A server builder needs to cool a 500 W SP6 processor that air coolers can't hold at full load. It wants a liquid cold plate head with its own pump, for a closed loop whose radiator, fans and hoses are already chosen. The coolant is water with 25% propylene glycol, and the radiator is copper. The server runs day and night. A technician must be able to change the head with a screwdriver, hoses attached, and nothing loose may fall into the server.

The head sits on the 58.5 x 75.4 mm processor and fastens to four M3.5 x 0.6 threads in the socket's frame. The front pair is 65.2 mm apart and the rear pair 46 mm, with 106 mm between the rows. The thread mouths lie 2.1 mm below the processor's top face. The hoses have a bore of 5.5 to 6 mm and leave at the rear. Power and speed control come from a standard four-pin fan header.

This is a middle-priced product: cost matters, but a leak costs more. A small maker of computer cooling equipment will build it. It can pay for about half a dozen dedicated tools, and it assembles by hand.

| Item | Target or limit |
|---|---|
| Volume | 3,000 a year |
| Processor case | at most 75 °C at 500 W, coolant entering at 40 °C |
| Flow | at least 0.8 l/min, with 0.05 bar lost in hoses and radiator |
| Pressure | 1 bar working, no leak at 2 bar |
| Footprint, centred on the processor | at most 92 x 130 mm |
| Height above the processor, without hoses | at most 55 mm |
| Mass, dry | at most 600 g |
| Load on the processor | 250 to 450 N |
| Supply | 12 V, under 1 A |
| Hose outlets | turn at least 45° outward from upright |

## Design

**What the brief asks of the head**

At 0.8 l/min the coolant carries about 52 W/K, so 500 W warms it by about 9.5 K. That leaves some 25 K for copper, liquid film and paste. The pump must cover 0.05 bar outside the head plus the head's own loss, which I estimate at no more than 0.06 bar. The structure sees 2 bar in test and up to 450 N of clamping. Heights below are counted from the top of the mounting plate; the processor's face is at -8 mm.

**Stacking a pump on a processor**

1. **The pump sits above the cold plate.** Beside it, the 130 mm limit leaves 27 mm at each end of the processor and the 92 mm limit leaves 17 mm at each side. Lying flat, the 40 mm stator fits in neither. On edge, the pump is 29 mm deep (a 26 mm shaft and 1.5 mm beyond each end), which is still too much. Stacked, the lid ends 43.3 mm above the processor.

2. **The hoses leave through the rear wall, not the lid.** The elbows then rise beside the box, and their tips stand only 2.6 mm above the lid.

3. **Metals are split between wet and dry.** Copper, PPS, EPDM, stainless steel, ferrite, graphite and alumina touch the coolant. Aluminium is used only outside the seals, because the loop contains copper.

**Getting 500 W into the liquid**

4. **The copper plate has 190 skived fins**, 0.15 mm thick with 0.15 mm gaps, 3.5 mm high and 39 mm long. Their sides give 190 x 2 x 3.5 x 39 mm = 0.052 m². Conduction through the 3 mm base under the fins costs 500 x 0.003 / (390 x 0.0022) = 1.7 K.

5. **Liquid enters the fins at both ends and leaves in the middle.** Flow from one end to the other would double both speed and path. At 0.8 l/min and 1.2 mPa·s the fins would then lose 12 x 0.0012 x 0.039 x 0.134 / 0.00015² = 3,300 Pa, or 0.033 bar, instead of 0.008. Feeding the middle is the other choice, but the suction hole lies over the middle, so a central outlet leads straight into the impeller. The price is that the pump handles the warmed liquid.

6. **A 3 mm EPDM pad roofs the fins.** Its 4 mm slot is the only way out. Beads under the partition bite 0.7 mm into it, and the rubber between the beads has room to bulge.

**A pump without a shaft seal**

7. **The rotor runs wet inside a closed can.** A shaft through the wall would need a rotating seal, which wears in continuous duty. The can's wall is 1 mm; at 2 bar its hoop stress is 0.2 x 8.6 / 1 = 1.7 MPa. The cost is a 1.65 mm radial gap between magnet and stator.

8. **The impeller is 32 mm across.** At 3,300 rpm its rim moves at 5.5 m/s, and half of density times speed squared is 0.16 bar. This is a guide to the pressure it can make, not a pump curve.

9. **A graphite bush turns on a fixed 3 mm alumina shaft.** The shaft is moulded into the can's end and steadied by the partition. Flutes in the bush let coolant flush the bearing and carry air out of the can.

**Keeping coolant in**

10. **The faced mounting plate is the main joint's only stop.** The body's skirt stays 0.1 mm off the copper, so the 5 mm plate sets the gland at 1.5 mm and squeezes the 2 mm O-ring by 25%. Twelve M2 screws hold the joint. At 2 bar the pressure gives 0.2 x 3,650 / 12 = 61 N each, plus the push of seal and pad. That push, and the inserts' grip in warm PPS, must still be worked out.

11. **Each elbow turns on two O-rings.** The 8 mm spigot in an 11 mm socket squeezes the 2 mm cord by 25%. One stainless fork behind both collars takes the thrust, 0.2 x 95 = 19 N per elbow at 2 bar, and the pull of the hoses.

**Loading the processor evenly**

12. **Springs set the load, not torque.** With rigid screws, scatter in friction becomes scatter in load. Here each screw's shoulder stops on the socket's frame after 2.4 mm, which is four turns. The spring is then 2.9 mm shorter than free: 2.9 x 32 N/mm = 93 N, or 372 N for four. A height error of 0.3 mm changes one spring by only 10 N.

13. **The aluminium mounting plate carries this load.** If the processor pushes back evenly, the moment across the plate's middle is 186 x (53 - 37.7 / 2) = 6,350 N·mm. At the side screw holes there, the strips beside the window see about 81 MPa even if the copper takes none, which is well under the yield of 6061-T6, about 275 MPa.

14. **One slot shape serves front and rear screws.** It runs from 23 to 32.6 mm off centre, so the plate fits either way round. Clips under the plate keep the screws captive.

**How each piece is made at 3,000 a year**

- Pump body, partition, impeller, elbow: injection moulded in PPS-GF40, which needs four moulds. They ask for draft, even walls and no undercuts beyond the slides.
- Cold plate: laser cut, milled, skived, countersunk and skimmed. The fins stand free on a flat base.
- Mounting plate: laser cut, faced on both sides and milled. Inside corners are round.
- Housing: sawn from one extrusion, then drilled, tapped and notched.
- Lid and retainer: laser cut from sheet.
- Jet pad: cut by a steel-rule die, so it has one thickness.
- Springs: coiled, with closed and ground ends.
- Driver board: etched, assembled by reflow and coated.
- Bought: stator, magnet, shaft, bush, thrust washer, O-rings, inserts, screws, washers, clips, and the lead with its plug and grommet.

**Order of assembly**

1. Press the inserts hot into the body, and glue the magnet to the impeller.
2. With the body upside down, fit rotor, thrust washer, and partition with its casing seal. Screw the partition down and check that the rotor spins.
3. Add jet pad, perimeter seal, mounting plate and cold plate; tighten the twelve screws crosswise.
4. Push in the greased elbows, drop the retainer behind their collars and screw it on.
5. Glue in the stator, fit and solder the board, and route the lead.
6. Lower the housing over the elbows' stems, screw it on from below, and close the lid.
7. Fit washers, springs, mounting screws and clips. Test with air before filling.

**Check against the brief**

| Target | Verdict |
|---|---|
| 3,000 a year | processes chosen for it, with four moulds and two dies; not costed |
| Case at most 75 °C | to be tested; 40 + 9.5 + 1.7 = 51 °C before liquid film and paste |
| 0.8 l/min against 0.05 bar | to be tested; pump head estimated at 0.13 bar |
| No leak at 2 bar | to be tested |
| 92 x 130 mm | met: 79.2 x 118 mm |
| 55 mm high | met: about 46 mm at the elbows' tips |
| 600 g | met by estimate: 530 g |
| 250 to 450 N | 372 N nominal, 333 to 410 N with 0.3 mm of height error; not shown with the springs' own tolerance, which their drawing must set |
| Under 1 A | to be tested; 4 W / 12 V = 0.33 A |
| 45° outward | met: 61° |
| Hose bore 5.5 to 6 mm | barbs are 7 mm; their grip is to be tested |
| Four-pin fan header | plug and pads are drawn; the driver's circuit has yet to be designed |
| Day and night | life not shown; bush and thrust washer need an endurance run |
| Change by screwdriver, hoses attached, nothing loose | met as drawn: four cross-recessed screws, whose clips also trap springs and washers |

**Weak spots I accept**

- About four channels at each end of the fin field lie under the trough's bead and carry little flow.
- The pad's 0.7 mm bite must absorb a height stack that I estimate at ±0.5 mm.
- The springs work at about 750 MPa, before correction for curvature, and stop 0.7 mm short of solid.
- The elbow's wall is about 0.8 mm at the barbs' necks, so a side pull on the hose needs testing.
- The elbows must stand upright while the rear screws are turned.
- There is no valve; the loop has to stay closed in service.

design.py (build123d, millimetres) builds the pieces and their assembly, and ends with product, the parts list, where each made piece names the folder of its shop programs. Its other words: bodies: what moves as one, the first standing still; joins: how the copies of a body hold; joints: a tree, each at 0 in the pose drawn; holds_by: the pair that keeps a setting, or hand, or load; stops: copies that meet at the end of a range; springs: their two ends; cables: drawn only; order: each copy with the way it comes from, and how far; show: about six seconds of the product at work; stands: false if it is held, hung or bolted down; mounted: what a wall, door or bench holds; prop: only held or worked on; hosted: borne by the machine named in part_of; part_of: the larger machine; yearly: how many are made in a year; spec: the ratings, loads, sizes and flows of such a product; tools: tool points with their payload. Part 1 of 2:

FILE: design.py
"""Pumped cold plate head for an SP6 server processor, 500 W."""

from math import acos, atan2, cos, degrees, radians, sin

from build123d import *


# Heights are counted from the top of the mounting plate.
DRAFT, CORE_DRAFT, ROOT_R = 1, 0.6, 0.8
ON_BASE = (Align.CENTER, Align.CENTER, Align.MIN)
HANGING = (Align.CENTER, Align.CENTER, Align.MAX)

# Mounting plate
PLATE_W, PLATE_L, PLATE_T, PLATE_R = 79.2, 118, 5, 1
RELIEF, RELIEF_X, RELIEF_Y, RELIEF_R = 1.2, 16, 45.7, 5.5
MOUNT_Y, FRONT_X, SLOT_W = 53, 32.6, 5.6
REAR_X = 23  # the socket's rear studs stand closer together
MOUNTS = [(-FRONT_X, -MOUNT_Y), (FRONT_X, -MOUNT_Y), (-REAR_X, MOUNT_Y), (REAR_X, MOUNT_Y)]
WINDOW_PLAY = 0.4  # round the body's skirt

# Sprung mounting screws
WASHER_D, WASHER_BORE, WASHER_T = 10, 5.3, 1
SPRING_D, SPRING_WIRE, SPRING_L = 8.2, 1.3, 9.3
SPRING_COILS, SPRING_FREE, STROKE = 2.75, 9.8, 2.4  # 93 N each when seated
HEAD_D, HEAD_H, CUP_D, CUP_DEPTH = 8.9, 5, 7.4, 3
SHANK_D, THREAD_D, THREAD_PITCH, TIP_Z, TIP_CHAMFER = 5, 3.5, 0.6, -10.5, 0.4
SHOULDER_Z = TIP_Z + TIP_CHAMFER + STROKE  # the thread lets go as the clip meets the plate
CLIP_D, CLIP_BORE, CLIP_T = 9, 4, 0.7
HEAD_Z = WASHER_T + SPRING_L
CLIP_Z = RELIEF - PLATE_T - CLIP_T

# Housing and lid
BOX_W, BOX_L, BOX_CHAMFER, BOX_TOP = 71.6, 81.6, 2.1, 35.3
BOX_WALL, LID_T = 1.8, 2
FLANGE_T, FLANGE_INSET = 1.5, 0.5
BOX_H = BOX_TOP - LID_T - FLANGE_T
CORNER_INSET = 3.5
CORNERS = [(i * (BOX_W / 2 - CORNER_INSET), j * (BOX_L / 2 - CORNER_INSET)) for i, j in ((-1, -1), (1, -1), (1, 1), (-1, 1))]
SCREW_D, SCREW_PITCH, SCREW_HEAD, CLEAR_D, SINK_D = 2.5, 0.45, 4.7, 2.9, 5.5  # ISO 7046 head in an ISO 15065 countersink
SINK_DEPTH = (SINK_D - SCREW_D) / 2
LID_SCREW_L, LONG_SCREW_L = 8, 12
PORT_BOSS_R, PORT_D, PORT_SLIT = 2.8, 1.6, 1  # screw ports as extruded
TAP_DRILL, DRILL_DEPTH, TAP_DEPTH = 2.05, 8, 7

# Cold plate, jet pad and seal
BASE_W, BASE_L, BASE_T, BASE_END, BASE_SIDE, BASE_R = 69, 98, 3, 35, 54, 3
BASE_SCREW_D, BASE_SCREW_PITCH, BASE_SCREW_HEAD, BASE_CLEAR_D, BASE_SCREW_SINK = 2, 0.4, 3.8, 2.4, 4.4  # ISO 7046 head in an ISO 15065 countersink
HEAD_SUNK = 0.4  # the screws lie under the contact face
BASE_SINK_D = BASE_SCREW_SINK + 2 * HEAD_SUNK
FIN_T, FIN_PITCH, FIN_H, FIN_L, FINS = 0.15, 0.3, 3.5, 39, 190
FIN_SPAN = (FINS - 1) * FIN_PITCH + FIN_T
PAD_L, PAD_T, PAD_SQUEEZE, PAD_PLAY, JET_W = 61, 3, 0.7, 0.2, 4
PAD_Z = FIN_H - PLATE_T
CORD, GROOVE_W, GLAND_H = 2, 2.6, 1.5  # the gland's height is counted from the copper
SKIRT_GAP = 0.1  # the skirt stays off the copper: the faced mounting plate is the joint's only stop

# Pump body: the ledge with its three bosses and two ribs
LEDGE_W, LEDGE_Y, LEDGE_H, LEDGE_R = 38, 48.7, 4, 1.2
BOSS_D, BOSS_H, BOSS_Y, BOSS_PITCH = 7.2, 7.5, 44.8, 14.3
RIB_W, RIB_H = 3, 5.5
# Pump body: wet room, side bosses, inserts and board posts
WALL, SKIRT, CORE_Y, CORE_L, TIE_W, TIE_H = 2, 4.4, 43, 7.5, 3, 7
ROOM_W, ROOM_L, ROOM_R, ROOM_PLAY = 46, 68, 4, 0.4
INSERT_D, INSERT_L, INSERT_DEPTH = 3, 4, 6
SIDE_PITCH, SIDE_BOSS_D = 24, 2 * INSERT_D
SIDE_X = ROOM_W / 2 + SKIRT + WINDOW_PLAY + 1.5 * BASE_SCREW_D  # clear of the mounting plate's window
END_SCREWS = [(i * BOSS_PITCH, j * BOSS_Y) for j in (-1, 1) for i in (-1, 0, 1)]
SIDE_SCREWS = [(i * SIDE_X, j * SIDE_PITCH) for i in (-1, 1) for j in (-1, 0, 1)]
BASE_SCREWS = END_SCREWS + SIDE_SCREWS
POSTS, POST_D = [(-20, -29), (20, -29), (0, 19)], 5
TAPPING_D, TAPPING_PITCH, TAPPING_CLEAR, TAPPING_PILOT, TAPPING_BOSS_D = 2.2, 0.8, 2.4, 1.9, 6
SHORT_TAPPING_L, LONG_TAPPING_L, TAPPING_DEPTH = 6.5, 9.5, 6

# Partition and casing seal
PARTITION_T, TROUGH_W = 3, 16
BEAD_W, BEAD_H, BEAD_X, BEAD_L = 1.2, 1.9, 16, 48  # only the beads squeeze the pad, so that it has room to bulge
TROUGH_L = FIN_SPAN - 2 * BEAD_W  # the outermost fins carry the bead that shuts the trough's ends
EYE_D, SPIDER_D, SPIDER_H, SPOKE_W, POCKET_H, POCKET_LEAD_IN, DOWN_Y = 14, 8, 4, 1.5, 0.5, 0.2, 25
GATE_ROOM = 1  # the front edge stands back, so that the gate's vestige clears the body's wall
STUD_X, STUD_Y, STUD_D, STUD_BORE = 20.2, 22, 4.4, 2.6  # wide holes: the shaft centres the partition, and the screws only clamp it
PARTITION_SCREWS = [(i * STUD_X, j * STUD_Y) for j in (-1, 1) for i in (-1, 1)]
CASING_CORD, CASING_GROOVE_W, CASING_GROOVE_H, CASING_LAND = 1.5, 1.9, 1.15, 0.9
PARTITION_Z = PAD_Z + PAD_T - PAD_SQUEEZE + BEAD_H
CEILING = PARTITION_Z + PARTITION_T

# Pump and motor
PUMP_Y = -8
IMPELLER_D, DISC_T, VANES, VANE_H, VANE_T, VANE_SWEEP, VANE_R = 32, 1.5, 5, 3.5, 1.2, 65, 11
VANE_GAP, BALANCE_D, BALANCE_R = 0.5, 1.2, 7.6
TONGUE_R, THROAT_W, THROAT_ANGLE, TONGUE_ANGLE, DUCT_L = 17, 3, 15, 25, 23
VOLUTE_H, CAN_D, CAN_H, CAN_WALL, CAN_CAP = 6.3, 17.2, 13, 1, 1.5
SHAFT_D, SHAFT_L, SHAFT_CHAMFER, SHAFT_SEAT, SHAFT_BOSS_D, SEAT_PLAY, TIP_PLAY = 3, 26, 0.5, 3, 6.5, 0.1, 0.5
THRUST_T, THRUST_BORE, THRUST_FLATS = 0.8, 3.2, 5
BUSH_D, BUSH_L, FLUTES, FLUTE_W, FLUTE_DEPTH = 6, 17, 3, 0.8, 0.4
ANCHOR_W, ANCHOR_DEPTH, SHAFT_ANCHORS, BUSH_ANCHORS = 1.2, 0.3, [23.5], [4.5, 12]  # grooves that the melt fills
MAGNET_D, MAGNET_BORE, MAGNET_H, COLLAR_D, GLUE_LINE, KEY_W, KEY_H = 16, 9, 8, 11, 0.1, 2, 1.5
STATOR_D, STATOR_BORE, STATOR_H, STACK_H, YOKE_W, POLES, COIL_GAP = 40, 19.3, 11, 6, 2.5, 6, 0.3
PIN_D, PIN_PITCH, PIN_Y = 0.8, 5, -15
STATOR_PINS = [((i - 1.5) * PIN_PITCH, PIN_Y) for i in range(4)]  # W, V, U, star point
THRUST_Z = PARTITION_Z + SPIDER_H
SHAFT_Z = THRUST_Z - SHAFT_SEAT + TIP_PLAY
BUSH_Z = THRUST_Z + THRUST_T
IMPELLER_Z = CEILING + VANE_GAP
ROOF = CEILING + VOLUTE_H
CAN_TOP = ROOF + CAN_H
DECK = ROOF + WALL
STATOR_Z = DECK + COIL_GAP
STACK_Z = STATOR_Z + (STATOR_H - STACK_H) / 2
MAGNET_Z = STATOR_Z + (STATOR_H - MAGNET_H) / 2

# Driver board and lead
BOARD_W, BOARD_L, BOARD_Y, BOARD_T, BOARD_Z, BOARD_R = 48, 58, -4, 1.6, 28, 3
BOARD_EYE, PIN_HOLE = 8, 1.1
FAN_PITCH, LEAD_X, LEAD_Y, WIRE_D = 2.54, -21, 12, 1.2
LEAD_PADS = [(LEAD_X, LEAD_Y + (i - 1.5) * FAN_PITCH) for i in range(4)]  # ground, 12 V, speed, PWM
GROMMET_W, GROMMET_H, GROMMET_LIP = 9, 4.5, 1.5
GROMMET_Z = FLANGE_T + GROMMET_H / 2
PLUG_AT, PLUG_SIZE = (-52, 74), (10.2, 12.8, 4.8)  # the 300 mm lead is drawn short
PLUG_RIB_W, PLUG_RIB_H, PLUG_PLAY, CONTACT_DEPTH = 0.9, 1, 0.15, 2.2

# Swivel elbows, the inlet at -x: barbs for hose of 5.5 to 6 mm bore
PORT_X, ELBOW_Y, BARB_TOP = 12.5, 50, 37.9
BARB_D, NECK_D, NOSE_D, BORE_D, NOSE_L, BARB_PITCH, BARBS = 7, 6, 5.4, 4.4, 3.2, 4.3, 3
# Hose stops, stems, ports and retainer
HOSE_STOP_Z, PORT_Z, MOUTH_Y = 24, 17, 32.5
STEM_D, STEM_BORE, STOP_D, STOP_T, END_PLAY = 9.75, 4.8, 14.5, 1.5, 0.1
SOCKET_D, SPIGOT_D, SWIVEL_PLAY, LEAD_IN_D, TIP_GAP = 11, 8, 0.2, 12.6, 0.5
JOURNAL_L, GLAND_L, STEM_L, RING_CORD = 3.5, 5.2, 11, 2  # two rings lie between the stem's shoulder and the socket's step
RING_AT = [JOURNAL_L + GLAND_L * k / 4 for k in (1, 3)]
TOWER_Y, RISER_W, RISER_TOP, CHANNEL_END, SEAT_Z, SEAT_STEP = 13.5, 6, 19.5, 30, 9, 0.5
RETAINER_W, RETAINER_H, RETAINER_T, RETAINER_DROP = 44, 18, 2.5, 5
FORK_PLAY, RETAINER_PILOT_DEPTH = 0.3, 7.8
RETAINER_Y = MOUTH_Y + STOP_T + 2 * END_PLAY
SWIVEL = [-65, 61]  # inward to the other elbow, outward to the rear screw's head
RISE, REACH = BARB_TOP - PORT_Z, ELBOW_Y - MOUTH_Y + STEM_L

# Notches in the housing's foot: width and height
NOTCH_PLAY = 0.5
LEDGE_NOTCH = (LEDGE_W + 2 * NOTCH_PLAY, LEDGE_H + NOTCH_PLAY - FLANGE_T)
ELBOW_NOTCH = (STEM_D + 2 * NOTCH_PLAY, PORT_Z + STEM_D / 2 + NOTCH_PLAY - FLANGE_T)

# The processor that it cools: SP6 (LGA4844) package in its socket
CPU_W, CPU_L, CPU_H = 58.5, 75.4, 6
PLATE_Z = CPU_H + BASE_T + PLATE_T


def polar(radius, angle):
    return radius * cos(radians(angle)), radius * sin(radians(angle))


def box_outline(inset=0):
    with BuildSketch() as outline:
        Rectangle(BOX_W - 2 * inset, BOX_L - 2 * inset)
        chamfer(outline.vertices(), BOX_CHAMFER)
    return outline.sketch


def room_outline(grow=0):
    with BuildSketch() as outline:
        RectangleRounded(ROOM_W + 2 * grow, ROOM_L + 2 * grow, ROOM_R + grow)
    return outline.sketch


def casing_outline(grow=0):
    """Centre line of the casing seal: a belt round the volute and the outlet's channel."""
    shift, land = THROAT_W / 4, CASING_LAND + grow
    pump, pump_r = Vector(0, PUMP_Y) + Vector(polar(shift, THROAT_ANGLE)), TONGUE_R + THROAT_W - shift + land
    outlet, outlet_r = Vector(PORT_X, CHANNEL_END - RISER_W / 2), RISER_W / 2 + land
    span = outlet - pump
    way, wrap = degrees(atan2(span.Y, span.X)), degrees(acos((pump_r - outlet_r) / span.length))
    with BuildSketch() as outline:
        with BuildLine():
            front = CenterArc(pump, pump_r, way + wrap, 360 - 2 * wrap)
            rear = CenterArc(outlet, outlet_r, way - wrap, 2 * wrap)
            Line(front @ 1, rear @ 0)
            Line(rear @ 1, front @ 0)
        make_face()
    return outline.sketch


def volute_outline():
    """Two half circles that widen from the tongue to the throat, and the duct to the outlet."""
    shift, outer = THROAT_W / 4, TONGUE_R + THROAT_W
    x, y = polar(TONGUE_R + shift, TONGUE_ANGLE)
    with BuildSketch() as outline:
        with BuildLine():
            CenterArc((-shift, 0), TONGUE_R + shift, TONGUE_ANGLE, 180 - TONGUE_ANGLE)
            CenterArc((shift, 0), outer - shift, 180, 180)
            Polyline((outer, 0), (outer, DUCT_L), (TONGUE_R, DUCT_L), (TONGUE_R, y), (x - shift, y))
        make_face()
    return Pos(0, PUMP_Y) * Rot(0, 0, THROAT_ANGLE) * outline.sketch


def anchored_rod(diameter, length, anchors):
    """The outside of an insert, with the ring grooves that hold it in the moulding."""
    with BuildPart() as rod:
        with BuildSketch(Plane.XZ):
            Rectangle(diameter / 2, length, align=(Align.MIN, Align.MIN))
            with Locations([(diameter / 2, z) for z in anchors]):
                Rectangle(2 * ANCHOR_DEPTH, ANCHOR_W, mode=Mode.SUBTRACT)
        revolve()
    return rod.part


def flatted_disc(diameter, flats, height):
    with BuildPart() as disc:
        Cylinder(diameter / 2, height, align=ON_BASE)
        Box(2 * diameter, flats, height, align=ON_BASE, mode=Mode.INTERSECT)
    return disc.part


def tapping_pilot(depth):
    """The hole for a thread-cutting screw, with a lead-in one pitch deep."""
    with BuildPart() as pilot:
        Cylinder(TAPPING_PILOT / 2, depth, align=HANGING)
        Cone(TAPPING_PILOT / 2, TAPPING_CLEAR / 2, TAPPING_PITCH, align=HANGING)
    return pilot.part


def mounting_plate_blank():
    with BuildSketch() as blank:
        RectangleRounded(PLATE_W, PLATE_L, PLATE_R)
        add(room_outline(SKIRT + WINDOW_PLAY), mode=Mode.SUBTRACT)
        with GridLocations(FRONT_X + REAR_X, 2 * MOUNT_Y, 2, 2):
            SlotCenterToCenter(FRONT_X - REAR_X, SLOT_W, mode=Mode.SUBTRACT)
    return blank.sketch


def make_mounting_plate():
    with BuildPart() as plate:
        extrude(mounting_plate_blank(), -PLATE_T)
        underside = Plane((0, 0, -PLATE_T), x_dir=(1, 0, 0), z_dir=(0, 0, -1))
        with BuildSketch(underside):  # corner reliefs: room for the clips
            with GridLocations(PLATE_W, PLATE_L, 2, 2):
                RectangleRounded(PLATE_W - 2 * RELIEF_X, PLATE_L - 2 * RELIEF_Y, RELIEF_R)
        extrude(amount=-RELIEF, mode=Mode.SUBTRACT)
        with Locations(underside):
            with Locations(BASE_SCREWS):
                Hole(BASE_CLEAR_D / 2)
            with Locations(CORNERS):
                CounterSinkHole(CLEAR_D / 2, SINK_D / 2, counter_sink_angle=90)
    return plate.part


def cold_plate_blank():
    with BuildSketch() as blank:
        half = [(BASE_END / 2, -BASE_L / 2), (BASE_W / 2, -BASE_SIDE / 2), (BASE_W / 2, BASE_SIDE / 2), (BASE_END / 2, BASE_L / 2)]
        Polygon(*half, *[(-x, -y) for x, y in half], align=None)
        fillet(blank.vertices(), BASE_R)
    return blank.sketch


def make_cold_plate():
    """Its origin is at the root of the fins; the underside lies on the SP6 package."""
    with BuildPart() as plate:
        extrude(cold_plate_blank(), -BASE_T)
        with Locations(Plane((0, 0, -BASE_T), x_dir=(1, 0, 0), z_dir=(0, 0, -1))):
            with Locations(BASE_SCREWS):
                CounterSinkHole(BASE_CLEAR_D / 2, BASE_SINK_D / 2, counter_sink_angle=90)
        with GridLocations(0, FIN_PITCH, 1, FINS):
            Box(FIN_L, FIN_T, FIN_H, align=ON_BASE)
    return plate.part


def make_jet_pad():
    """Roofs the fins, which are fed at both ends and drained by its slot. It fits either way round, between the partition's studs."""
    with BuildPart() as pad:
        with BuildSketch():
            RectangleRounded(FIN_L, PAD_L, 1)
            RectangleRounded(JET_W, TROUGH_L, 1, mode=Mode.SUBTRACT)
            with Locations(PARTITION_SCREWS):
                Circle(STUD_D / 2 + PAD_PLAY, mode=Mode.SUBTRACT)
        extrude(amount=PAD_T)
    return pad.part


def make_partition():
    """The pump's floor, screwed to the body's ceiling over the casing seal."""
    with BuildPart() as partition:
        with BuildSketch():
            with Locations((0, GATE_ROOM / 2)):
                RectangleRounded(ROOM_W - 2 * ROOM_PLAY, ROOM_L - 2 * ROOM_PLAY - GATE_ROOM, ROOM_R - ROOM_PLAY)
            with Locations((-PORT_X, DOWN_Y)):  # down hole under the inlet
                RectangleRounded(RISER_W, ROOM_L, 1, align=(Align.CENTER, Align.MIN), mode=Mode.SUBTRACT)
        extrude(amount=PARTITION_T)
        with BuildSketch(Plane.XY.offset(PARTITION_T)):
            add(casing_outline(CASING_GROOVE_W / 2))
            add(casing_outline(-CASING_GROOVE_W / 2), mode=Mode.SUBTRACT)
        extrude(amount=-CASING_GROOVE_H, mode=Mode.SUBTRACT)
        with BuildSketch():  # one bead round the trough over the pad's slot, one along each end of the fins, and the screws' studs
            RectangleRounded(TROUGH_W + 2 * BEAD_W, TROUGH_L + 2 * BEAD_W, 2 + BEAD_W)
            RectangleRounded(TROUGH_W, TROUGH_L, 2, mode=Mode.SUBTRACT)
            with GridLocations(2 * BEAD_X, 0, 2, 1):
                SlotOverall(BEAD_L, BEAD_W, rotation=90)
            with Locations(PARTITION_SCREWS):
                Circle(STUD_D / 2)
        extrude(amount=-BEAD_H)
        with Locations(PARTITION_SCREWS):
            Hole(STUD_BORE / 2)
        with Locations((0, PUMP_Y)):
            Hole(EYE_D / 2)
            Box(EYE_D + 1, SPOKE_W, PARTITION_T, align=ON_BASE)  # spokes across the suction hole
            Cylinder(SPIDER_D / 2, SPIDER_H + POCKET_H, align=ON_BASE)
        with Locations((0, PUMP_Y, SPIDER_H)):  # pocket that keeps the thrust washer from turning, and the lower seat of the shaft
            add(flatted_disc(BUSH_D + 2 * SEAT_PLAY, THRUST_FLATS + 2 * SEAT_PLAY, POCKET_H), mode=Mode.SUBTRACT)
            CounterSinkHole((SHAFT_D + SEAT_PLAY) / 2, SHAFT_D / 2 + 0.3, SHAFT_SEAT, 60)
        chamfer(partition.faces().sort_by(Axis.Z)[-1].inner_wires()[0].edges(), POCKET_LEAD_IN)
    return partition.part

def make_pump_body():
    tower_w, tower_top = SOCKET_D + 2 * WALL, PORT_Z + SOCKET_D / 2 + WALL
    rear, ports = MOUTH_Y + SEAT_STEP, [(-PORT_X, 0), (PORT_X, 0)]
    from_rear, from_front = (Align.CENTER, Align.MAX), (Align.CENTER, Align.MIN)
    rib_start = BOSS_Y - BOSS_D / 2
    with BuildPart() as ledge:
        with BuildSketch():
            with Locations((0, LEDGE_Y)):
                RectangleRounded(LEDGE_W, LEDGE_Y - ROOM_L / 2, LEDGE_R, align=from_rear)
        extrude(amount=LEDGE_H, taper=DRAFT)
        with BuildSketch():
            with Locations((0, BOSS_Y)), GridLocations(BOSS_PITCH, 0, 3, 1):
                Circle(BOSS_D / 2)
        extrude(amount=BOSS_H, taper=DRAFT)
        with BuildSketch():
            with Locations((0, rib_start)), GridLocations(BOSS_PITCH, 0, 2, 1):
                Rectangle(RIB_W, BOSS_D, align=from_front)
        extrude(amount=RIB_H, taper=DRAFT)
    with BuildPart() as tower:
        with BuildSketch(Plane.XY.offset(CEILING)):
            with Locations((0, rear)):
                Rectangle(tower_w + 0.5, rear - TOWER_Y, align=from_rear)
        extrude(amount=tower_top - CEILING, taper=DRAFT)
        fillet(tower.edges().group_by(Axis.Z)[-1].filter_by(Axis.Y), SOCKET_D / 2 + 1)
    with BuildPart() as body:
        extrude(box_outline(FLANGE_INSET), FLANGE_T)
        extrude(room_outline(SKIRT), SKIRT_GAP - PLATE_T, taper=DRAFT)
        extrude(room_outline(WALL), CEILING + WALL, taper=DRAFT)
        with PolarLocations(0, 2):
            add(ledge.part)
        with BuildSketch():  # the ledges are cored out under their ribs
            with GridLocations(BOSS_PITCH, 2 * CORE_Y, 2, 2):
                RectangleRounded(BOSS_PITCH - BOSS_D, CORE_L, 1)
        extrude(amount=LEDGE_H - WALL, taper=DRAFT, mode=Mode.SUBTRACT)
        with BuildSketch():  # side bosses, tied to the wall by ribs
            with Locations(SIDE_SCREWS):
                Circle(SIDE_BOSS_D / 2)
        extrude(amount=BOSS_H, taper=DRAFT)
        with BuildSketch():
            with GridLocations(0, SIDE_PITCH, 1, 3):
                Rectangle(2 * SIDE_X, TIE_W)
        extrude(amount=TIE_H, taper=DRAFT)
        with BuildSketch(Plane.XY.offset(CEILING)):  # pump casing, and bosses for the partition's screws
            add(volute_outline())
            offset(amount=WALL + 1)
            with Locations(PARTITION_SCREWS):
                Circle(TAPPING_BOSS_D / 2 + 1)
            offset(amount=-1)  # rounds the nooks
        extrude(amount=DECK - CEILING, taper=DRAFT)
        with BuildSketch(Plane.XY.offset(ROOF)):  # can between wet rotor and dry stator
            with Locations((0, PUMP_Y)):
                Circle(CAN_D / 2 + CAN_WALL)
        extrude(amount=CAN_TOP + CAN_CAP - ROOF, taper=CORE_DRAFT)
        with BuildSketch(Plane.XY.offset(CAN_TOP)):
            with Locations((0, PUMP_Y)):
                Circle(SHAFT_BOSS_D / 2)
        extrude(amount=SHAFT_Z + SHAFT_L + CAN_CAP - CAN_TOP, taper=DRAFT)
        with Locations(ports):
            add(tower.part)
        with BuildSketch(Plane.XY.offset(CEILING)):  # boss for the retainer's screw
            with Locations((0, RETAINER_Y + SEAT_STEP)):
                Rectangle(TAPPING_BOSS_D, RETAINER_PILOT_DEPTH + WALL, align=from_rear)
        extrude(amount=PORT_Z + TAPPING_BOSS_D / 2 - CEILING, taper=DRAFT)
        with BuildSketch(Plane.XY.offset(CEILING)):
            with Locations(POSTS):
                Circle(POST_D / 2)
        extrude(amount=BOARD_Z - CEILING, taper=CORE_DRAFT)
        for level in (CEILING + WALL, DECK):  # roots of the posts and the can
            fillet([e for e in body.edges().filter_by_position(Axis.Z, level - 0.01, level + 0.01) if e.is_closed], ROOT_R)
        with BuildSketch(Plane.XY.offset(DECK)):  # three seats under the stator's yoke
            with Locations((0, PUMP_Y)), PolarLocations(STATOR_D / 2 - YOKE_W, 3):
                Rectangle(2 * KEY_W, KEY_W)
        extrude(amount=STACK_Z - DECK, taper=DRAFT)
        with BuildSketch(Plane.XY.offset(DECK)):  # key that sets its angle and takes its torque
            with Locations((STATOR_D / 2, PUMP_Y)):
                Rectangle(KEY_W, KEY_W)
        extrude(amount=STACK_Z + STACK_H / 2 - DECK, taper=DRAFT)

        # Wet side
        with BuildSketch(Plane.XY.offset(-PLATE_T)):
            add(room_outline())
        extrude(amount=PLATE_T + CEILING, taper=DRAFT, mode=Mode.SUBTRACT)
        with BuildSketch(Plane.XY.offset(-PLATE_T)):
            add(room_outline((SKIRT + GROOVE_W) / 2))
            add(room_outline((SKIRT - GROOVE_W) / 2), mode=Mode.SUBTRACT)
        extrude(amount=GLAND_H, mode=Mode.SUBTRACT)
        with BuildSketch(Plane.XY.offset(CEILING)):
            add(volute_outline())
        extrude(amount=ROOF - CEILING, taper=DRAFT, mode=Mode.SUBTRACT)
        with BuildSketch(Plane.XY.offset(ROOF)):
            with Locations((0, PUMP_Y)):
                Circle(CAN_D / 2)
        extrude(amount=CAN_TOP - ROOF, taper=CORE_DRAFT, mode=Mode.SUBTRACT)
        with Locations((0, PUMP_Y, SHAFT_Z)):
            add(make_shaft(), mode=Mode.SUBTRACT)
        for end, top, radius in ((CHANNEL_END, PORT_Z - tower_w / 2, RISER_W / 2 - 0.1), (MOUTH_Y - STEM_L + TIP_GAP, RISER_TOP, 1)):  # channels and risers
            with BuildSketch(Plane.XY.offset(CEILING)):
                with Locations((0, TOWER_Y + WALL)), Locations(ports):
                    RectangleRounded(RISER_W, end - TOWER_Y - WALL, radius, align=from_front)
            extrude(amount=top - CEILING, taper=DRAFT, mode=Mode.SUBTRACT)

        # Seats of the elbows and the retainer, sockets and screw holes
        with Locations((-PORT_X, MOUTH_Y, SEAT_Z), (PORT_X, MOUTH_Y, SEAT_Z), (0, RETAINER_Y, SEAT_Z)):
            Box(tower_w + 1, 2 * SEAT_STEP, tower_top, align=(Align.CENTER, Align.MIN, Align.MIN), mode=Mode.SUBTRACT)
        with Locations(Plane((0, MOUTH_Y, PORT_Z), x_dir=(1, 0, 0), z_dir=(0, 1, 0))), Locations(ports):
            CounterSinkHole(SOCKET_D / 2, LEAD_IN_D / 2, JOURNAL_L + GLAND_L, 50)
            Hole((SPIGOT_D + SWIVEL_PLAY) / 2, STEM_L + TIP_GAP)
        with Locations(BASE_SCREWS):
            Cylinder(INSERT_D / 2, INSERT_DEPTH, align=ON_BASE, mode=Mode.SUBTRACT)
        with Locations(CORNERS):
            Hole(CLEAR_D / 2, FLANGE_T)
        with Locations(Plane((0, RETAINER_Y, PORT_Z), x_dir=(1, 0, 0), z_dir=(0, 1, 0))):
            add(tapping_pilot(RETAINER_PILOT_DEPTH), mode=Mode.SUBTRACT)
        with Locations((0, 0, BOARD_Z)), Locations(POSTS):
            add(tapping_pilot(TAPPING_DEPTH), mode=Mode.SUBTRACT)
        with Locations((0, 0, CEILING)), Locations(PARTITION_SCREWS):
            add(tapping_pilot(TAPPING_DEPTH), rotation=(180, 0, 0), mode=Mode.SUBTRACT)
    return body.part


def make_impeller():
    """Turns anticlockwise seen from above; the open vanes face the partition."""
    disc_top, seat, hub = VANE_H + DISC_T, MAGNET_Z - IMPELLER_Z, MAGNET_BORE / 2 - GLUE_LINE
    with BuildPart() as impeller:
        with BuildSketch(Plane.XZ) as section:
            Polygon((0, VANE_H), (IMPELLER_D / 2, VANE_H), (IMPELLER_D / 2, disc_top), (COLLAR_D / 2 + 0.1, disc_top),
                    (COLLAR_D / 2, seat), (hub, seat), (hub, seat + MAGNET_H), (0, seat + MAGNET_H), align=None)
            fillet(section.vertices().sort_by_distance((COLLAR_D / 2, disc_top))[0], ROOT_R)
        revolve()
        with Locations((0, 0, seat)):  # key that takes the magnet's torque
            Box(COLLAR_D - 0.4, KEY_W, KEY_H, align=ON_BASE)
        with Locations((0, 0, BUSH_Z - IMPELLER_Z)):
            add(anchored_rod(BUSH_D, BUSH_L, BUSH_ANCHORS), mode=Mode.SUBTRACT)
        with BuildLine() as camber:
            RadiusArc((EYE_D / 2, 0), polar(IMPELLER_D / 2 - VANE_T * 0.6, -VANE_SWEEP), VANE_R)
        with BuildSketch(Plane.XY.offset(VANE_H)):
            with PolarLocations(0, VANES):
                SlotArc(camber.edge(), VANE_T)
        extrude(amount=-VANE_H, taper=DRAFT)
        with PolarLocations(BALANCE_R, VANES, start_angle=180 / VANES):
            Hole(BALANCE_D / 2)
    return impeller.part


def elbow_bores():
    """The tapered bores of barb and stem, which meet in the knee."""
    with BuildPart() as barb:
        with BuildSketch(Plane.XY.offset(RISE)):
            Circle(BORE_D / 2)
        extrude(amount=-RISE, taper=CORE_DRAFT)
    with BuildPart() as stem:
        with BuildSketch(Plane.XZ.offset(REACH)):
            Circle(STEM_BORE / 2)
        extrude(amount=-REACH - BORE_D / 2, taper=CORE_DRAFT)
    return [barb.part, stem.part]


def make_hose_elbow():
    """Its origin is at the knee; the stem points to -y and the barbs up."""
    stop, mouth, inward = HOSE_STOP_Z - PORT_Z, ELBOW_Y - MOUTH_Y, (Align.MIN, Align.MAX)
    ridges = [RISE - NOSE_L - i * BARB_PITCH for i in range(BARBS)]
    with BuildPart() as elbow:
        Sphere(STEM_D / 2, rotation=(0, 90, 0))
        with BuildSketch(Plane.XZ) as section:
            barbs = [point for z in ridges for point in ((BARB_D / 2, z), (NECK_D / 2, z - 0.8))]
            Polygon((0, 0), (0, RISE), (NOSE_D / 2, RISE), *barbs, (NECK_D / 2, stop), (STEM_D / 2, stop - 0.2), (STEM_D / 2, 0), align=None)
            fillet(section.vertices().sort_by_distance((NECK_D / 2, stop))[0], ROOT_R)
        revolve()
        with BuildSketch() as stem:  # stop collar, journal and the spigot that carries the rings
            Rectangle(STEM_D / 2, mouth, align=inward)
            with Locations((0, END_PLAY + STOP_T - mouth)):
                Rectangle(STOP_D / 2, STOP_T, align=inward)
                Rectangle((SOCKET_D - SWIVEL_PLAY) / 2, STOP_T + END_PLAY + JOURNAL_L, align=inward)
            Rectangle(SPIGOT_D / 2, REACH, align=inward)
            chamfer(stem.vertices().sort_by_distance((SPIGOT_D / 2, -REACH))[0], 0.5)
            for root, radius in (((SPIGOT_D / 2, -mouth - JOURNAL_L), ROOT_R / 2), ((STEM_D / 2, END_PLAY + STOP_T - mouth), FORK_PLAY)):
                fillet(stem.vertices().sort_by_distance(root)[0], radius)
        revolve(axis=Axis.Y)
        add(elbow_bores(), mode=Mode.SUBTRACT)
    return elbow.part


def make_retainer():
    """A fork that drops behind the stop collars of both stems."""
    with BuildPart() as retainer:
        with BuildSketch():
            with Locations((0, -RETAINER_DROP)):
                RectangleRounded(RETAINER_W, RETAINER_H, 1.5, align=(Align.CENTER, Align.MIN))
            with Locations((0, -RETAINER_DROP / 2)), GridLocations(2 * PORT_X, 0, 2, 1):
                SlotCenterToCenter(RETAINER_DROP, STEM_D + 2 * FORK_PLAY, rotation=90, mode=Mode.SUBTRACT)
            Circle(TAPPING_CLEAR / 2, mode=Mode.SUBTRACT)
        extrude(amount=RETAINER_T)
    return retainer.part


def housing_section():
    with BuildSketch() as section:
        add(box_outline())
        with BuildSketch(mode=Mode.SUBTRACT) as hollow:
            Rectangle(BOX_W - 2 * BOX_WALL, BOX_L - 2 * BOX_WALL)
            with Locations(CORNERS):
                Circle(PORT_BOSS_R, mode=Mode.SUBTRACT)
            fillet(hollow.vertices(), 1)
        for k, corner in enumerate(CORNERS):
            with Locations(corner):
                Circle(PORT_D / 2, mode=Mode.SUBTRACT)
                Rectangle(PORT_BOSS_R + 1, PORT_SLIT, rotation=45 + 90 * k, align=(Align.MIN, Align.CENTER), mode=Mode.SUBTRACT)
    return section.sketch


def make_housing():
    with BuildPart() as housing:
        extrude(housing_section(), BOX_H)
        Box(LEDGE_NOTCH[0], BOX_L, LEDGE_NOTCH[1], align=ON_BASE, mode=Mode.SUBTRACT)
        with Locations((-PORT_X, BOX_L / 2), (PORT_X, BOX_L / 2)):
            Box(ELBOW_NOTCH[0], 4 * BOX_WALL, ELBOW_NOTCH[1], align=ON_BASE, mode=Mode.SUBTRACT)
        with Locations((-BOX_W / 2, LEAD_Y)):
            Box(4 * BOX_WALL, GROMMET_W, GROMMET_H, align=ON_BASE, mode=Mode.SUBTRACT)
        with Locations((0, 0, 0), (0, 0, BOX_H)), Locations(CORNERS):
            Hole(TAP_DRILL / 2, DRILL_DEPTH)
            Hole(SCREW_D / 2, TAP_DEPTH)
    return housing.part


def make_lid():
    with BuildPart() as lid:
        extrude(box_outline(), -LID_T)
        with Locations(CORNERS):
            CounterSinkHole(CLEAR_D / 2, SINK_D / 2, counter_sink_angle=90)
    return lid.part


def make_driver_board():
    with BuildPart() as board:
        with BuildSketch():
            with Locations((0, BOARD_Y)):
                RectangleRounded(BOARD_W, BOARD_L, BOARD_R)
        extrude(amount=BOARD_T)
        with Locations((0, PUMP_Y)):
            Hole(BOARD_EYE / 2)
        with Locations(POSTS):
            Hole(TAPPING_CLEAR / 2)
        with Locations(LEAD_PADS + [(x, y + PUMP_Y) for x, y in STATOR_PINS]):
            Hole(PIN_HOLE / 2)
    return board.part


def ring(outer, bore, height):
    with BuildPart() as tube:
        Cylinder(outer / 2, height, align=ON_BASE)
        Hole(bore / 2)
    return tube.part


def make_spring():
    return ring(SPRING_D, SPRING_D - 2 * SPRING_WIRE, SPRING_L)


# Bought parts


def make_face_seal(outline, cord):
    """An O-ring as it lies in its groove."""
    path = outline.wire()
    with BuildPart() as seal:
        with BuildSketch(Plane(path @ 0, z_dir=path % 0)):
            Circle(cord / 2)
        sweep(path=path)
    return seal.part


def make_insert():
    with BuildPart() as insert:
        Cylinder(INSERT_D / 2, INSERT_L, align=HANGING)
        Hole(BASE_SCREW_D / 2)
    return insert.part


def make_shaft():
    with BuildPart() as shaft:
        add(anchored_rod(SHAFT_D, SHAFT_L, SHAFT_ANCHORS))
        chamfer(shaft.edges().sort_by(Axis.Z)[0], SHAFT_CHAMFER)
    return shaft.part


def make_thrust_washer():
    with BuildPart() as washer:
        add(flatted_disc(BUSH_D, THRUST_FLATS, THRUST_T))
        Hole(THRUST_BORE / 2)
    return washer.part


def make_bush():
    """The pump's pressure drives coolant up the can and down the flutes to the eye: this wets the bearing and sweeps air out of the can."""
    outward = (Align.MIN, Align.CENTER, Align.MIN)
    with BuildPart() as bush:
        add(anchored_rod(BUSH_D, BUSH_L, BUSH_ANCHORS))
        Hole((SHAFT_D + 0.05) / 2)
        with PolarLocations(0, FLUTES):
            Box(SHAFT_D / 2 + FLUTE_DEPTH, FLUTE_W, BUSH_L, align=outward, mode=Mode.SUBTRACT)
            with Locations((0, 0, 0), (0, 0, BUSH_L - FLUTE_DEPTH)):  # they run on across both end faces
                Box(BUSH_D, FLUTE_W, FLUTE_DEPTH, align=outward, mode=Mode.SUBTRACT)
    return bush.part


def make_rotor_magnet():
    with BuildPart() as magnet:
        add(ring(MAGNET_D, MAGNET_BORE, MAGNET_H))
        Box(MAGNET_D, KEY_W + 2 * GLUE_LINE, KEY_H + 2 * GLUE_LINE, align=ON_BASE, mode=Mode.SUBTRACT)
    return magnet.part


def make_stator():
    """Yoke with a key notch, six wound poles and four terminal pins."""
    with BuildPart() as stator:
        with BuildSketch(Plane.XY.offset(STACK_Z - STATOR_Z)):
            Circle(STATOR_D / 2)
            Circle(STATOR_D / 2 - YOKE_W, mode=Mode.SUBTRACT)
            with Locations((STATOR_D / 2, 0)):
                Rectangle(KEY_W + 0.5, KEY_W, mode=Mode.SUBTRACT)
            Circle(STATOR_BORE / 2 + 1.2)
            Circle(STATOR_BORE / 2, mode=Mode.SUBTRACT)
            with PolarLocations(STATOR_BORE / 2, POLES):
                Rectangle(4, 1.5, mode=Mode.SUBTRACT)
        extrude(amount=STACK_H)
        with BuildSketch():
            with PolarLocations((STATOR_D + STATOR_BORE) / 4 - 0.5, POLES, start_angle=180 / POLES):
                RectangleRounded(7.5, 9, 1)
        extrude(amount=STATOR_H)
        with Locations((0, 0, STATOR_H - 1)):
            with Locations((0, PIN_Y)):
                Box(4 * PIN_PITCH, 3, 2, align=ON_BASE)
            with Locations(STATOR_PINS):
                Cylinder(PIN_D / 2, BOARD_Z + BOARD_T + 2 - STATOR_Z - STATOR_H, align=ON_BASE)
    return stator.part


def cross_recess(width, depth):
    with BuildPart() as recess:
        with BuildSketch(Plane.XZ):
            Polygon((-width / 2, 0), (-width / 8, -depth), (width / 8, -depth), (width / 2, 0), align=None)
        arm = extrude(amount=width / 9, both=True)
        add(arm, rotation=(0, 0, 90))
    return recess.part


def make_countersunk_screw(length, d=SCREW_D, head=SCREW_HEAD, sink=SINK_D):
    with BuildPart() as screw:
        with BuildSketch(Plane.XZ):
            Polygon((0, 0), (head / 2, 0), (head / 2, (head - sink) / 2), (d / 2, (d - sink) / 2),
                    (d / 2, 0.3 - length), (d / 2 - 0.3, -length), (0, -length), align=None)
        revolve()
        add(cross_recess(d - 0.1, (sink - d) / 2 - 0.1), mode=Mode.SUBTRACT)
    return screw.part


def make_tapping_screw(length):
    with BuildPart() as screw:
        Cylinder(2.1, 1.8, align=ON_BASE)
        fillet(screw.edges().sort_by(Axis.Z)[-1], 0.7)
        Cylinder(TAPPING_D / 2, length, align=HANGING)
        chamfer(screw.edges().sort_by(Axis.Z)[0], 0.8)
        with Locations((0, 0, 1.8)):
            add(cross_recess(2.2, 1.2), mode=Mode.SUBTRACT)
    return screw.part


def make_mounting_screw():
    """Its origin is under the head, whose cup guides the driver."""
    with BuildPart() as screw:
        Cylinder(HEAD_D / 2, HEAD_H, align=ON_BASE)
        Cylinder(SHANK_D / 2, HEAD_Z - SHOULDER_Z, align=HANGING)
        Cylinder(THREAD_D / 2, HEAD_Z - TIP_Z, align=HANGING)
        rims = screw.edges().filter_by(GeomType.CIRCLE).sort_by(Axis.Z)
        chamfer(rims[0], TIP_CHAMFER)
        chamfer(rims[-1], 0.2)
        with Locations((0, 0, HEAD_H)):
            Hole(CUP_D / 2, CUP_DEPTH)
        with Locations((0, 0, HEAD_H - CUP_DEPTH)):
            add(cross_recess(4.6, 2.6), mode=Mode.SUBTRACT)
        with Locations((0, 0, CLIP_Z - HEAD_Z - 0.05)):
            add(ring(HEAD_D, CLIP_BORE, CLIP_T + 0.05), mode=Mode.SUBTRACT)
    return screw.part


def make_clip():
    with BuildPart() as clip:
        add(ring(CLIP_D, CLIP_BORE, CLIP_T))
        Box(CLIP_D, 0.84 * CLIP_BORE, CLIP_T, align=(Align.MIN, Align.CENTER, Align.MIN), mode=Mode.SUBTRACT)
    return clip.part


def make_grommet():
    with BuildPart() as grommet:
        with Locations((0, 0, -GROMMET_H / 2)):
            Box(BOX_WALL, GROMMET_W, GROMMET_H, align=ON_BASE)
            with GridLocations(BOX_WALL + GROMMET_LIP, 0, 2, 1):
                Box(GROMMET_LIP, GROMMET_W + 2 * GROMMET_LIP, GROMMET_H + GROMMET_LIP, align=ON_BASE)
        with BuildSketch(Plane.YZ):
            SlotOverall(4 * WIRE_D, WIRE_D)
        extrude(amount=GROMMET_W, both=True, mode=Mode.SUBTRACT)
    return grommet.part

def make_plug():
    """Plug for the four-pin fan header (Molex 47053): mouth to +y, pin 1 at +x. Its ribs straddle the header's tab, which spans pins 1 to 3."""
    width, length, height = PLUG_SIZE
    with BuildPart() as plug:
        Box(width, length, height, align=HANGING)
        with Locations((FAN_PITCH / 2, 0)), GridLocations(2 * (FAN_PITCH + PLUG_PLAY) + PLUG_RIB_W, 0, 2, 1):
            Box(PLUG_RIB_W, length, PLUG_RIB_H, align=ON_BASE)
        with Locations((0, length / 2, -CONTACT_DEPTH)), GridLocations(FAN_PITCH, 0, 4, 1):
            Box(1, length, 1, mode=Mode.SUBTRACT)
    return plug.part


def at(x, y, z, turn=(0, 0, 0)):
    return Location((x, y, z + PLATE_Z), turn)


if __name__ == "__main__":
    elbow, o_ring = make_hose_elbow(), Torus((SPIGOT_D + RING_CORD) / 2, RING_CORD / 2)
    lid_screw, long_screw, insert = make_countersunk_screw(LID_SCREW_L), make_countersunk_screw(LONG_SCREW_L), make_insert()
    base_screw = make_countersunk_screw(LONG_SCREW_L, BASE_SCREW_D, BASE_SCREW_HEAD, BASE_SCREW_SINK)
    short_tapping, long_tapping = make_tapping_screw(SHORT_TAPPING_L), make_tapping_screw(LONG_TAPPING_L)
    washer, spring, mounting_screw, clip = ring(WASHER_D, WASHER_BORE, WASHER_T), make_spring(), make_mounting_screw(), make_clip()
    UP, REAR = (180, 0, 0), (-90, 0, 0)
    assembly = Compound(children=[
        at(0, 0, 0) * make_pump_body(),  # Pump body-1
        *[at(x, y, 0, UP) * insert for x, y in BASE_SCREWS],  # Insert
        at(0, 0, 0) * make_mounting_plate(),  # Mounting plate-1
        at(0, 0, -PLATE_T) * make_cold_plate(),  # Cold plate-1
        at(0, 0, GLAND_H / 2 - PLATE_T) * make_face_seal(room_outline(SKIRT / 2), CORD),  # Perimeter seal-1
        at(0, 0, PAD_Z) * make_jet_pad(),  # Jet pad-1
        at(0, 0, PARTITION_Z) * make_partition(),  # Partition-1
        at(0, 0, CEILING - CASING_GROOVE_H / 2) * make_face_seal(casing_outline(), CASING_CORD),  # Casing seal-1
        *[at(x, y, PARTITION_Z - BEAD_H, UP) * long_tapping for x, y in PARTITION_SCREWS],  # Partition screw
        *[at(x, y, HEAD_SUNK - PLATE_T - BASE_T, UP) * base_screw for x, y in BASE_SCREWS],  # Cold plate screw
        at(0, PUMP_Y, SHAFT_Z) * make_shaft(),  # Shaft-1
        at(0, PUMP_Y, THRUST_Z) * make_thrust_washer(),  # Thrust washer-1
        at(0, PUMP_Y, BUSH_Z) * make_bush(),  # Bush-1
        at(0, PUMP_Y, IMPELLER_Z) * make_impeller(),  # Impeller-1
        at(0, PUMP_Y, MAGNET_Z) * make_rotor_magnet(),  # Rotor magnet-1
        at(0, PUMP_Y, STATOR_Z) * make_stator(),  # Stator-1
        at(0, 0, BOARD_Z) * make_driver_board(),  # Driver board-1
        *[at(x, y, BOARD_Z + BOARD_T) * short_tapping for x, y in POSTS],  # Board screw
        *[at(x, ELBOW_Y, PORT_Z) * elbow for x in (-PORT_X, PORT_X)],  # Hose elbow
        *[at(x, MOUTH_Y - depth, PORT_Z, REAR) * o_ring for x in (-PORT_X, PORT_X) for depth in RING_AT],  # O-ring
        at(0, RETAINER_Y + RETAINER_T, PORT_Z, (90, 0, 0)) * make_retainer(),  # Retainer-1
        at(0, RETAINER_Y + RETAINER_T, PORT_Z, REAR) * long_tapping,  # Retainer screw-1
        at(0, 0, FLANGE_T) * make_housing(),  # Housing-1
        *[at(x, y, -PLATE_T, UP) * long_screw for x, y in CORNERS],  # Housing screw
        at((BOX_WALL - BOX_W) / 2, LEAD_Y, GROMMET_Z) * make_grommet(),  # Grommet-1
        at(0, 0, BOX_TOP) * make_lid(),  # Lid-1
        *[at(x, y, BOX_TOP) * lid_screw for x, y in CORNERS],  # Lid screw
        *[at(x, y, 0) * washer for x, y in MOUNTS],  # Washer
        *[at(x, y, WASHER_T) * spring for x, y in MOUNTS],  # Spring
        *[at(x, y, HEAD_Z) * mounting_screw for x, y in MOUNTS],  # Mounting screw
        *[at(x, y, CLIP_Z, (0, 0, 90 if y < 0 else -90)) * clip for x, y in MOUNTS],  # Clip
        Location((*PLUG_AT, PLUG_RIB_H), (0, 180, 0)) * make_plug(),  # Plug-1
        Location((0, 0, 0)) * Box(CPU_W, CPU_L, CPU_H, align=ON_BASE),  # Processor-1
    ])


def point(x, y, z):
    return [x, y, z + PLATE_Z]


def copies(name, count):
    return [f"{name}-{k + 1}" for k in range(count)]


def put(names, way, travel):
    return {"put": names if isinstance(names, list) else [names], "from": way, "travel": travel}


def thread(d, pitch, start, end):
    return [{"male": True, "d": d, "pitch": pitch, "from": [0, 0, start], "to": [0, 0, end]}]


def wire(k):
    """One core of the lead: from its pad through the grommet to the plug."""
    across = (k - 1.5) * WIRE_D
    return {"d": WIRE_D, "finish": "black plastic", "through": [
        ["frame", point(*LEAD_PADS[k], BOARD_Z), [0, 0, -1]],
        ["frame", point(-ROOM_W / 2 - 3, LEAD_Y + across, CEILING + 5), [-0.3, 0, -1]],
        ["frame", point(BOX_WALL + GROMMET_LIP - BOX_W / 2, LEAD_Y + across, GROMMET_Z), [-1, 0, 0]],
        ["frame", point(-GROMMET_LIP - BOX_W / 2, LEAD_Y + across, GROMMET_Z), [-1, 0, 0]],
        ["frame", point(across - PLATE_W / 2 - 9, LEAD_Y + 14, 0), [0, 1, -0.3]],
        ["frame", [PLUG_AT[0] + (k - 1.5) * FAN_PITCH, PLUG_AT[1] - PLUG_SIZE[1] / 2, PLUG_RIB_H + CONTACT_DEPTH], [0, 1, 0]]]}


ABOVE, BELOW, BEHIND = [0, 0, 1], [0, 0, -1], [0, 1, 0]
PPS = {"material": "PPS-GF40", "finish": "#1c1c1c plastic"}
STAINLESS = {"material": "stainless steel 304", "finish": "stainless steel"}
ANODISED = "black anodised"
SCREWS, SEATS = [f"screw {k + 1}" for k in range(4)], [f"seat {k + 1}" for k in range(4)]
SLOT_PLAY = (SLOT_W - SHANK_D) / 2
# A screw turns from its first thread in the socket's frame until its shoulder stops on it. The frame is left out
SEATED = 360 * STROKE / THREAD_PITCH

product = {
    "name": "Pumped cold plate head for an SP6 server CPU",
    "yearly": 3000,
    "pieces": {
        "Pump body": {"folder": "pump_body", **PPS},
        "Partition": {"folder": "partition", **PPS},
        "Impeller": {"folder": "impeller", **PPS},
        "Hose elbow": {"folder": "hose_elbow", **PPS},
        "Mounting plate": {"folder": "mounting_plate", "material": "aluminium 6061-T6", "finish": ANODISED},
        "Housing": {"folder": "housing", "material": "aluminium 6063-T6", "finish": ANODISED},
        "Lid": {"folder": "lid", "material": "aluminium 5052-H32", "finish": "#2c2c2c anodised, brushed"},
        "Cold plate": {"folder": "cold_plate", "material": "copper", "finish": "copper"},
        "Jet pad": {"folder": "jet_pad", "material": "rubber EPDM", "finish": "black rubber"},
        "Retainer": {"folder": "retainer", **STAINLESS},
        "Spring": {"folder": "spring", "material": "spring steel", "finish": "nickel"},
        "Driver board": {"folder": "driver_board", "material": "FR4"},
        "Stator": {"bought": "wound stator 40 x 11 of a brushless pump motor 12 V 4 W, three-phase, 3300 rpm", "material": "steel", "finish": "copper", "grams": 48},
        "Rotor magnet": {"bought": "ferrite ring magnet 16 x 9 x 8 with a drive slot, four poles", "material": "ferrite", "finish": "dark grey plastic", "grams": 5.5},
        "Shaft": {"bought": "ground alumina pump shaft 3 x 26, grooved for moulding in", "material": "ceramic", "finish": "white plastic", "grams": 0.7},
        "Thrust washer": {"bought": "alumina thrust washer 6 x 3.2 x 0.8 with two flats", "material": "ceramic", "finish": "white plastic", "grams": 0.1},
        "Bush": {"bought": "graphite plain bearing bush 3 x 6 x 17 with flushing flutes, grooved for moulding in", "material": "graphite", "finish": "dark grey plastic", "grams": 0.7},
        "O-ring": {"bought": "ORING 8x2", "material": "rubber EPDM"},
        "Perimeter seal": {"bought": "O-ring 72 x 2, EPDM 70 Shore A", "material": "rubber EPDM", "finish": "black rubber", "grams": 0.8},
        "Casing seal": {"bought": "O-ring 48 x 1.5, EPDM 50 Shore A", "material": "rubber EPDM", "finish": "black rubber", "grams": 0.3},
        "Insert": {"bought": "INSERT M2x4"},
        "Cold plate screw": {"bought": "countersunk cross screw ISO 7046 M2 x 12, A2, with locking patch", **STAINLESS,
                             "threads": thread(BASE_SCREW_D, BASE_SCREW_PITCH, (BASE_SCREW_D - BASE_SCREW_SINK) / 2, -LONG_SCREW_L)},
        "Housing screw": {"bought": "countersunk cross screw ISO 7046 M2.5 x 12 with locking patch", "material": "steel", "finish": "blackened steel",
                          "threads": thread(SCREW_D, SCREW_PITCH, -SINK_DEPTH, -LONG_SCREW_L)},
        "Lid screw": {"bought": "countersunk cross screw ISO 7046 M2.5 x 8 with locking patch", "material": "steel", "finish": "blackened steel",
                      "threads": thread(SCREW_D, SCREW_PITCH, -SINK_DEPTH, -LID_SCREW_L)},
        **{name: {"bought": f"pan head thread-cutting screw for plastics {TAPPING_D} x {length}, A2", **STAINLESS,
                  "threads": thread(TAPPING_D, -TAPPING_PITCH, 0, -length)}
           for name, length in (("Board screw", SHORT_TAPPING_L), ("Retainer screw", LONG_TAPPING_L), ("Partition screw", LONG_TAPPING_L))},
        "Mounting screw": {"bought": "captive heat sink shoulder screw M3.5, shoulder 5 x 18", "material": "steel", "finish": "nickel", "hosted": True,
                           "threads": thread(THREAD_D, THREAD_PITCH, SHOULDER_Z - HEAD_Z, TIP_Z - HEAD_Z)},
        "Washer": {"bought": "ISO7089 M5", "finish": "nickel"},
        "Clip": {"bought": "DIN6799 4", "finish": "nickel"},  # plated like the screw that it sits on
        # The grommet comes moulded on the lead, and is drawn at the size of its notch
        "Grommet": {"bought": "strain relief grommet for four-core flat cable", "material": "rubber", "finish": "black rubber", "grams": 0.4},
        "Plug": {"bought": "four-pin fan plug 2.54 mm, 12 V", "material": "PA6", "finish": "black plastic", "grams": 0.8},
        "Processor": {"bought": "SP6 server CPU 500 W", "prop": True, "material": "copper", "finish": "nickel", "grams": 110},
    },
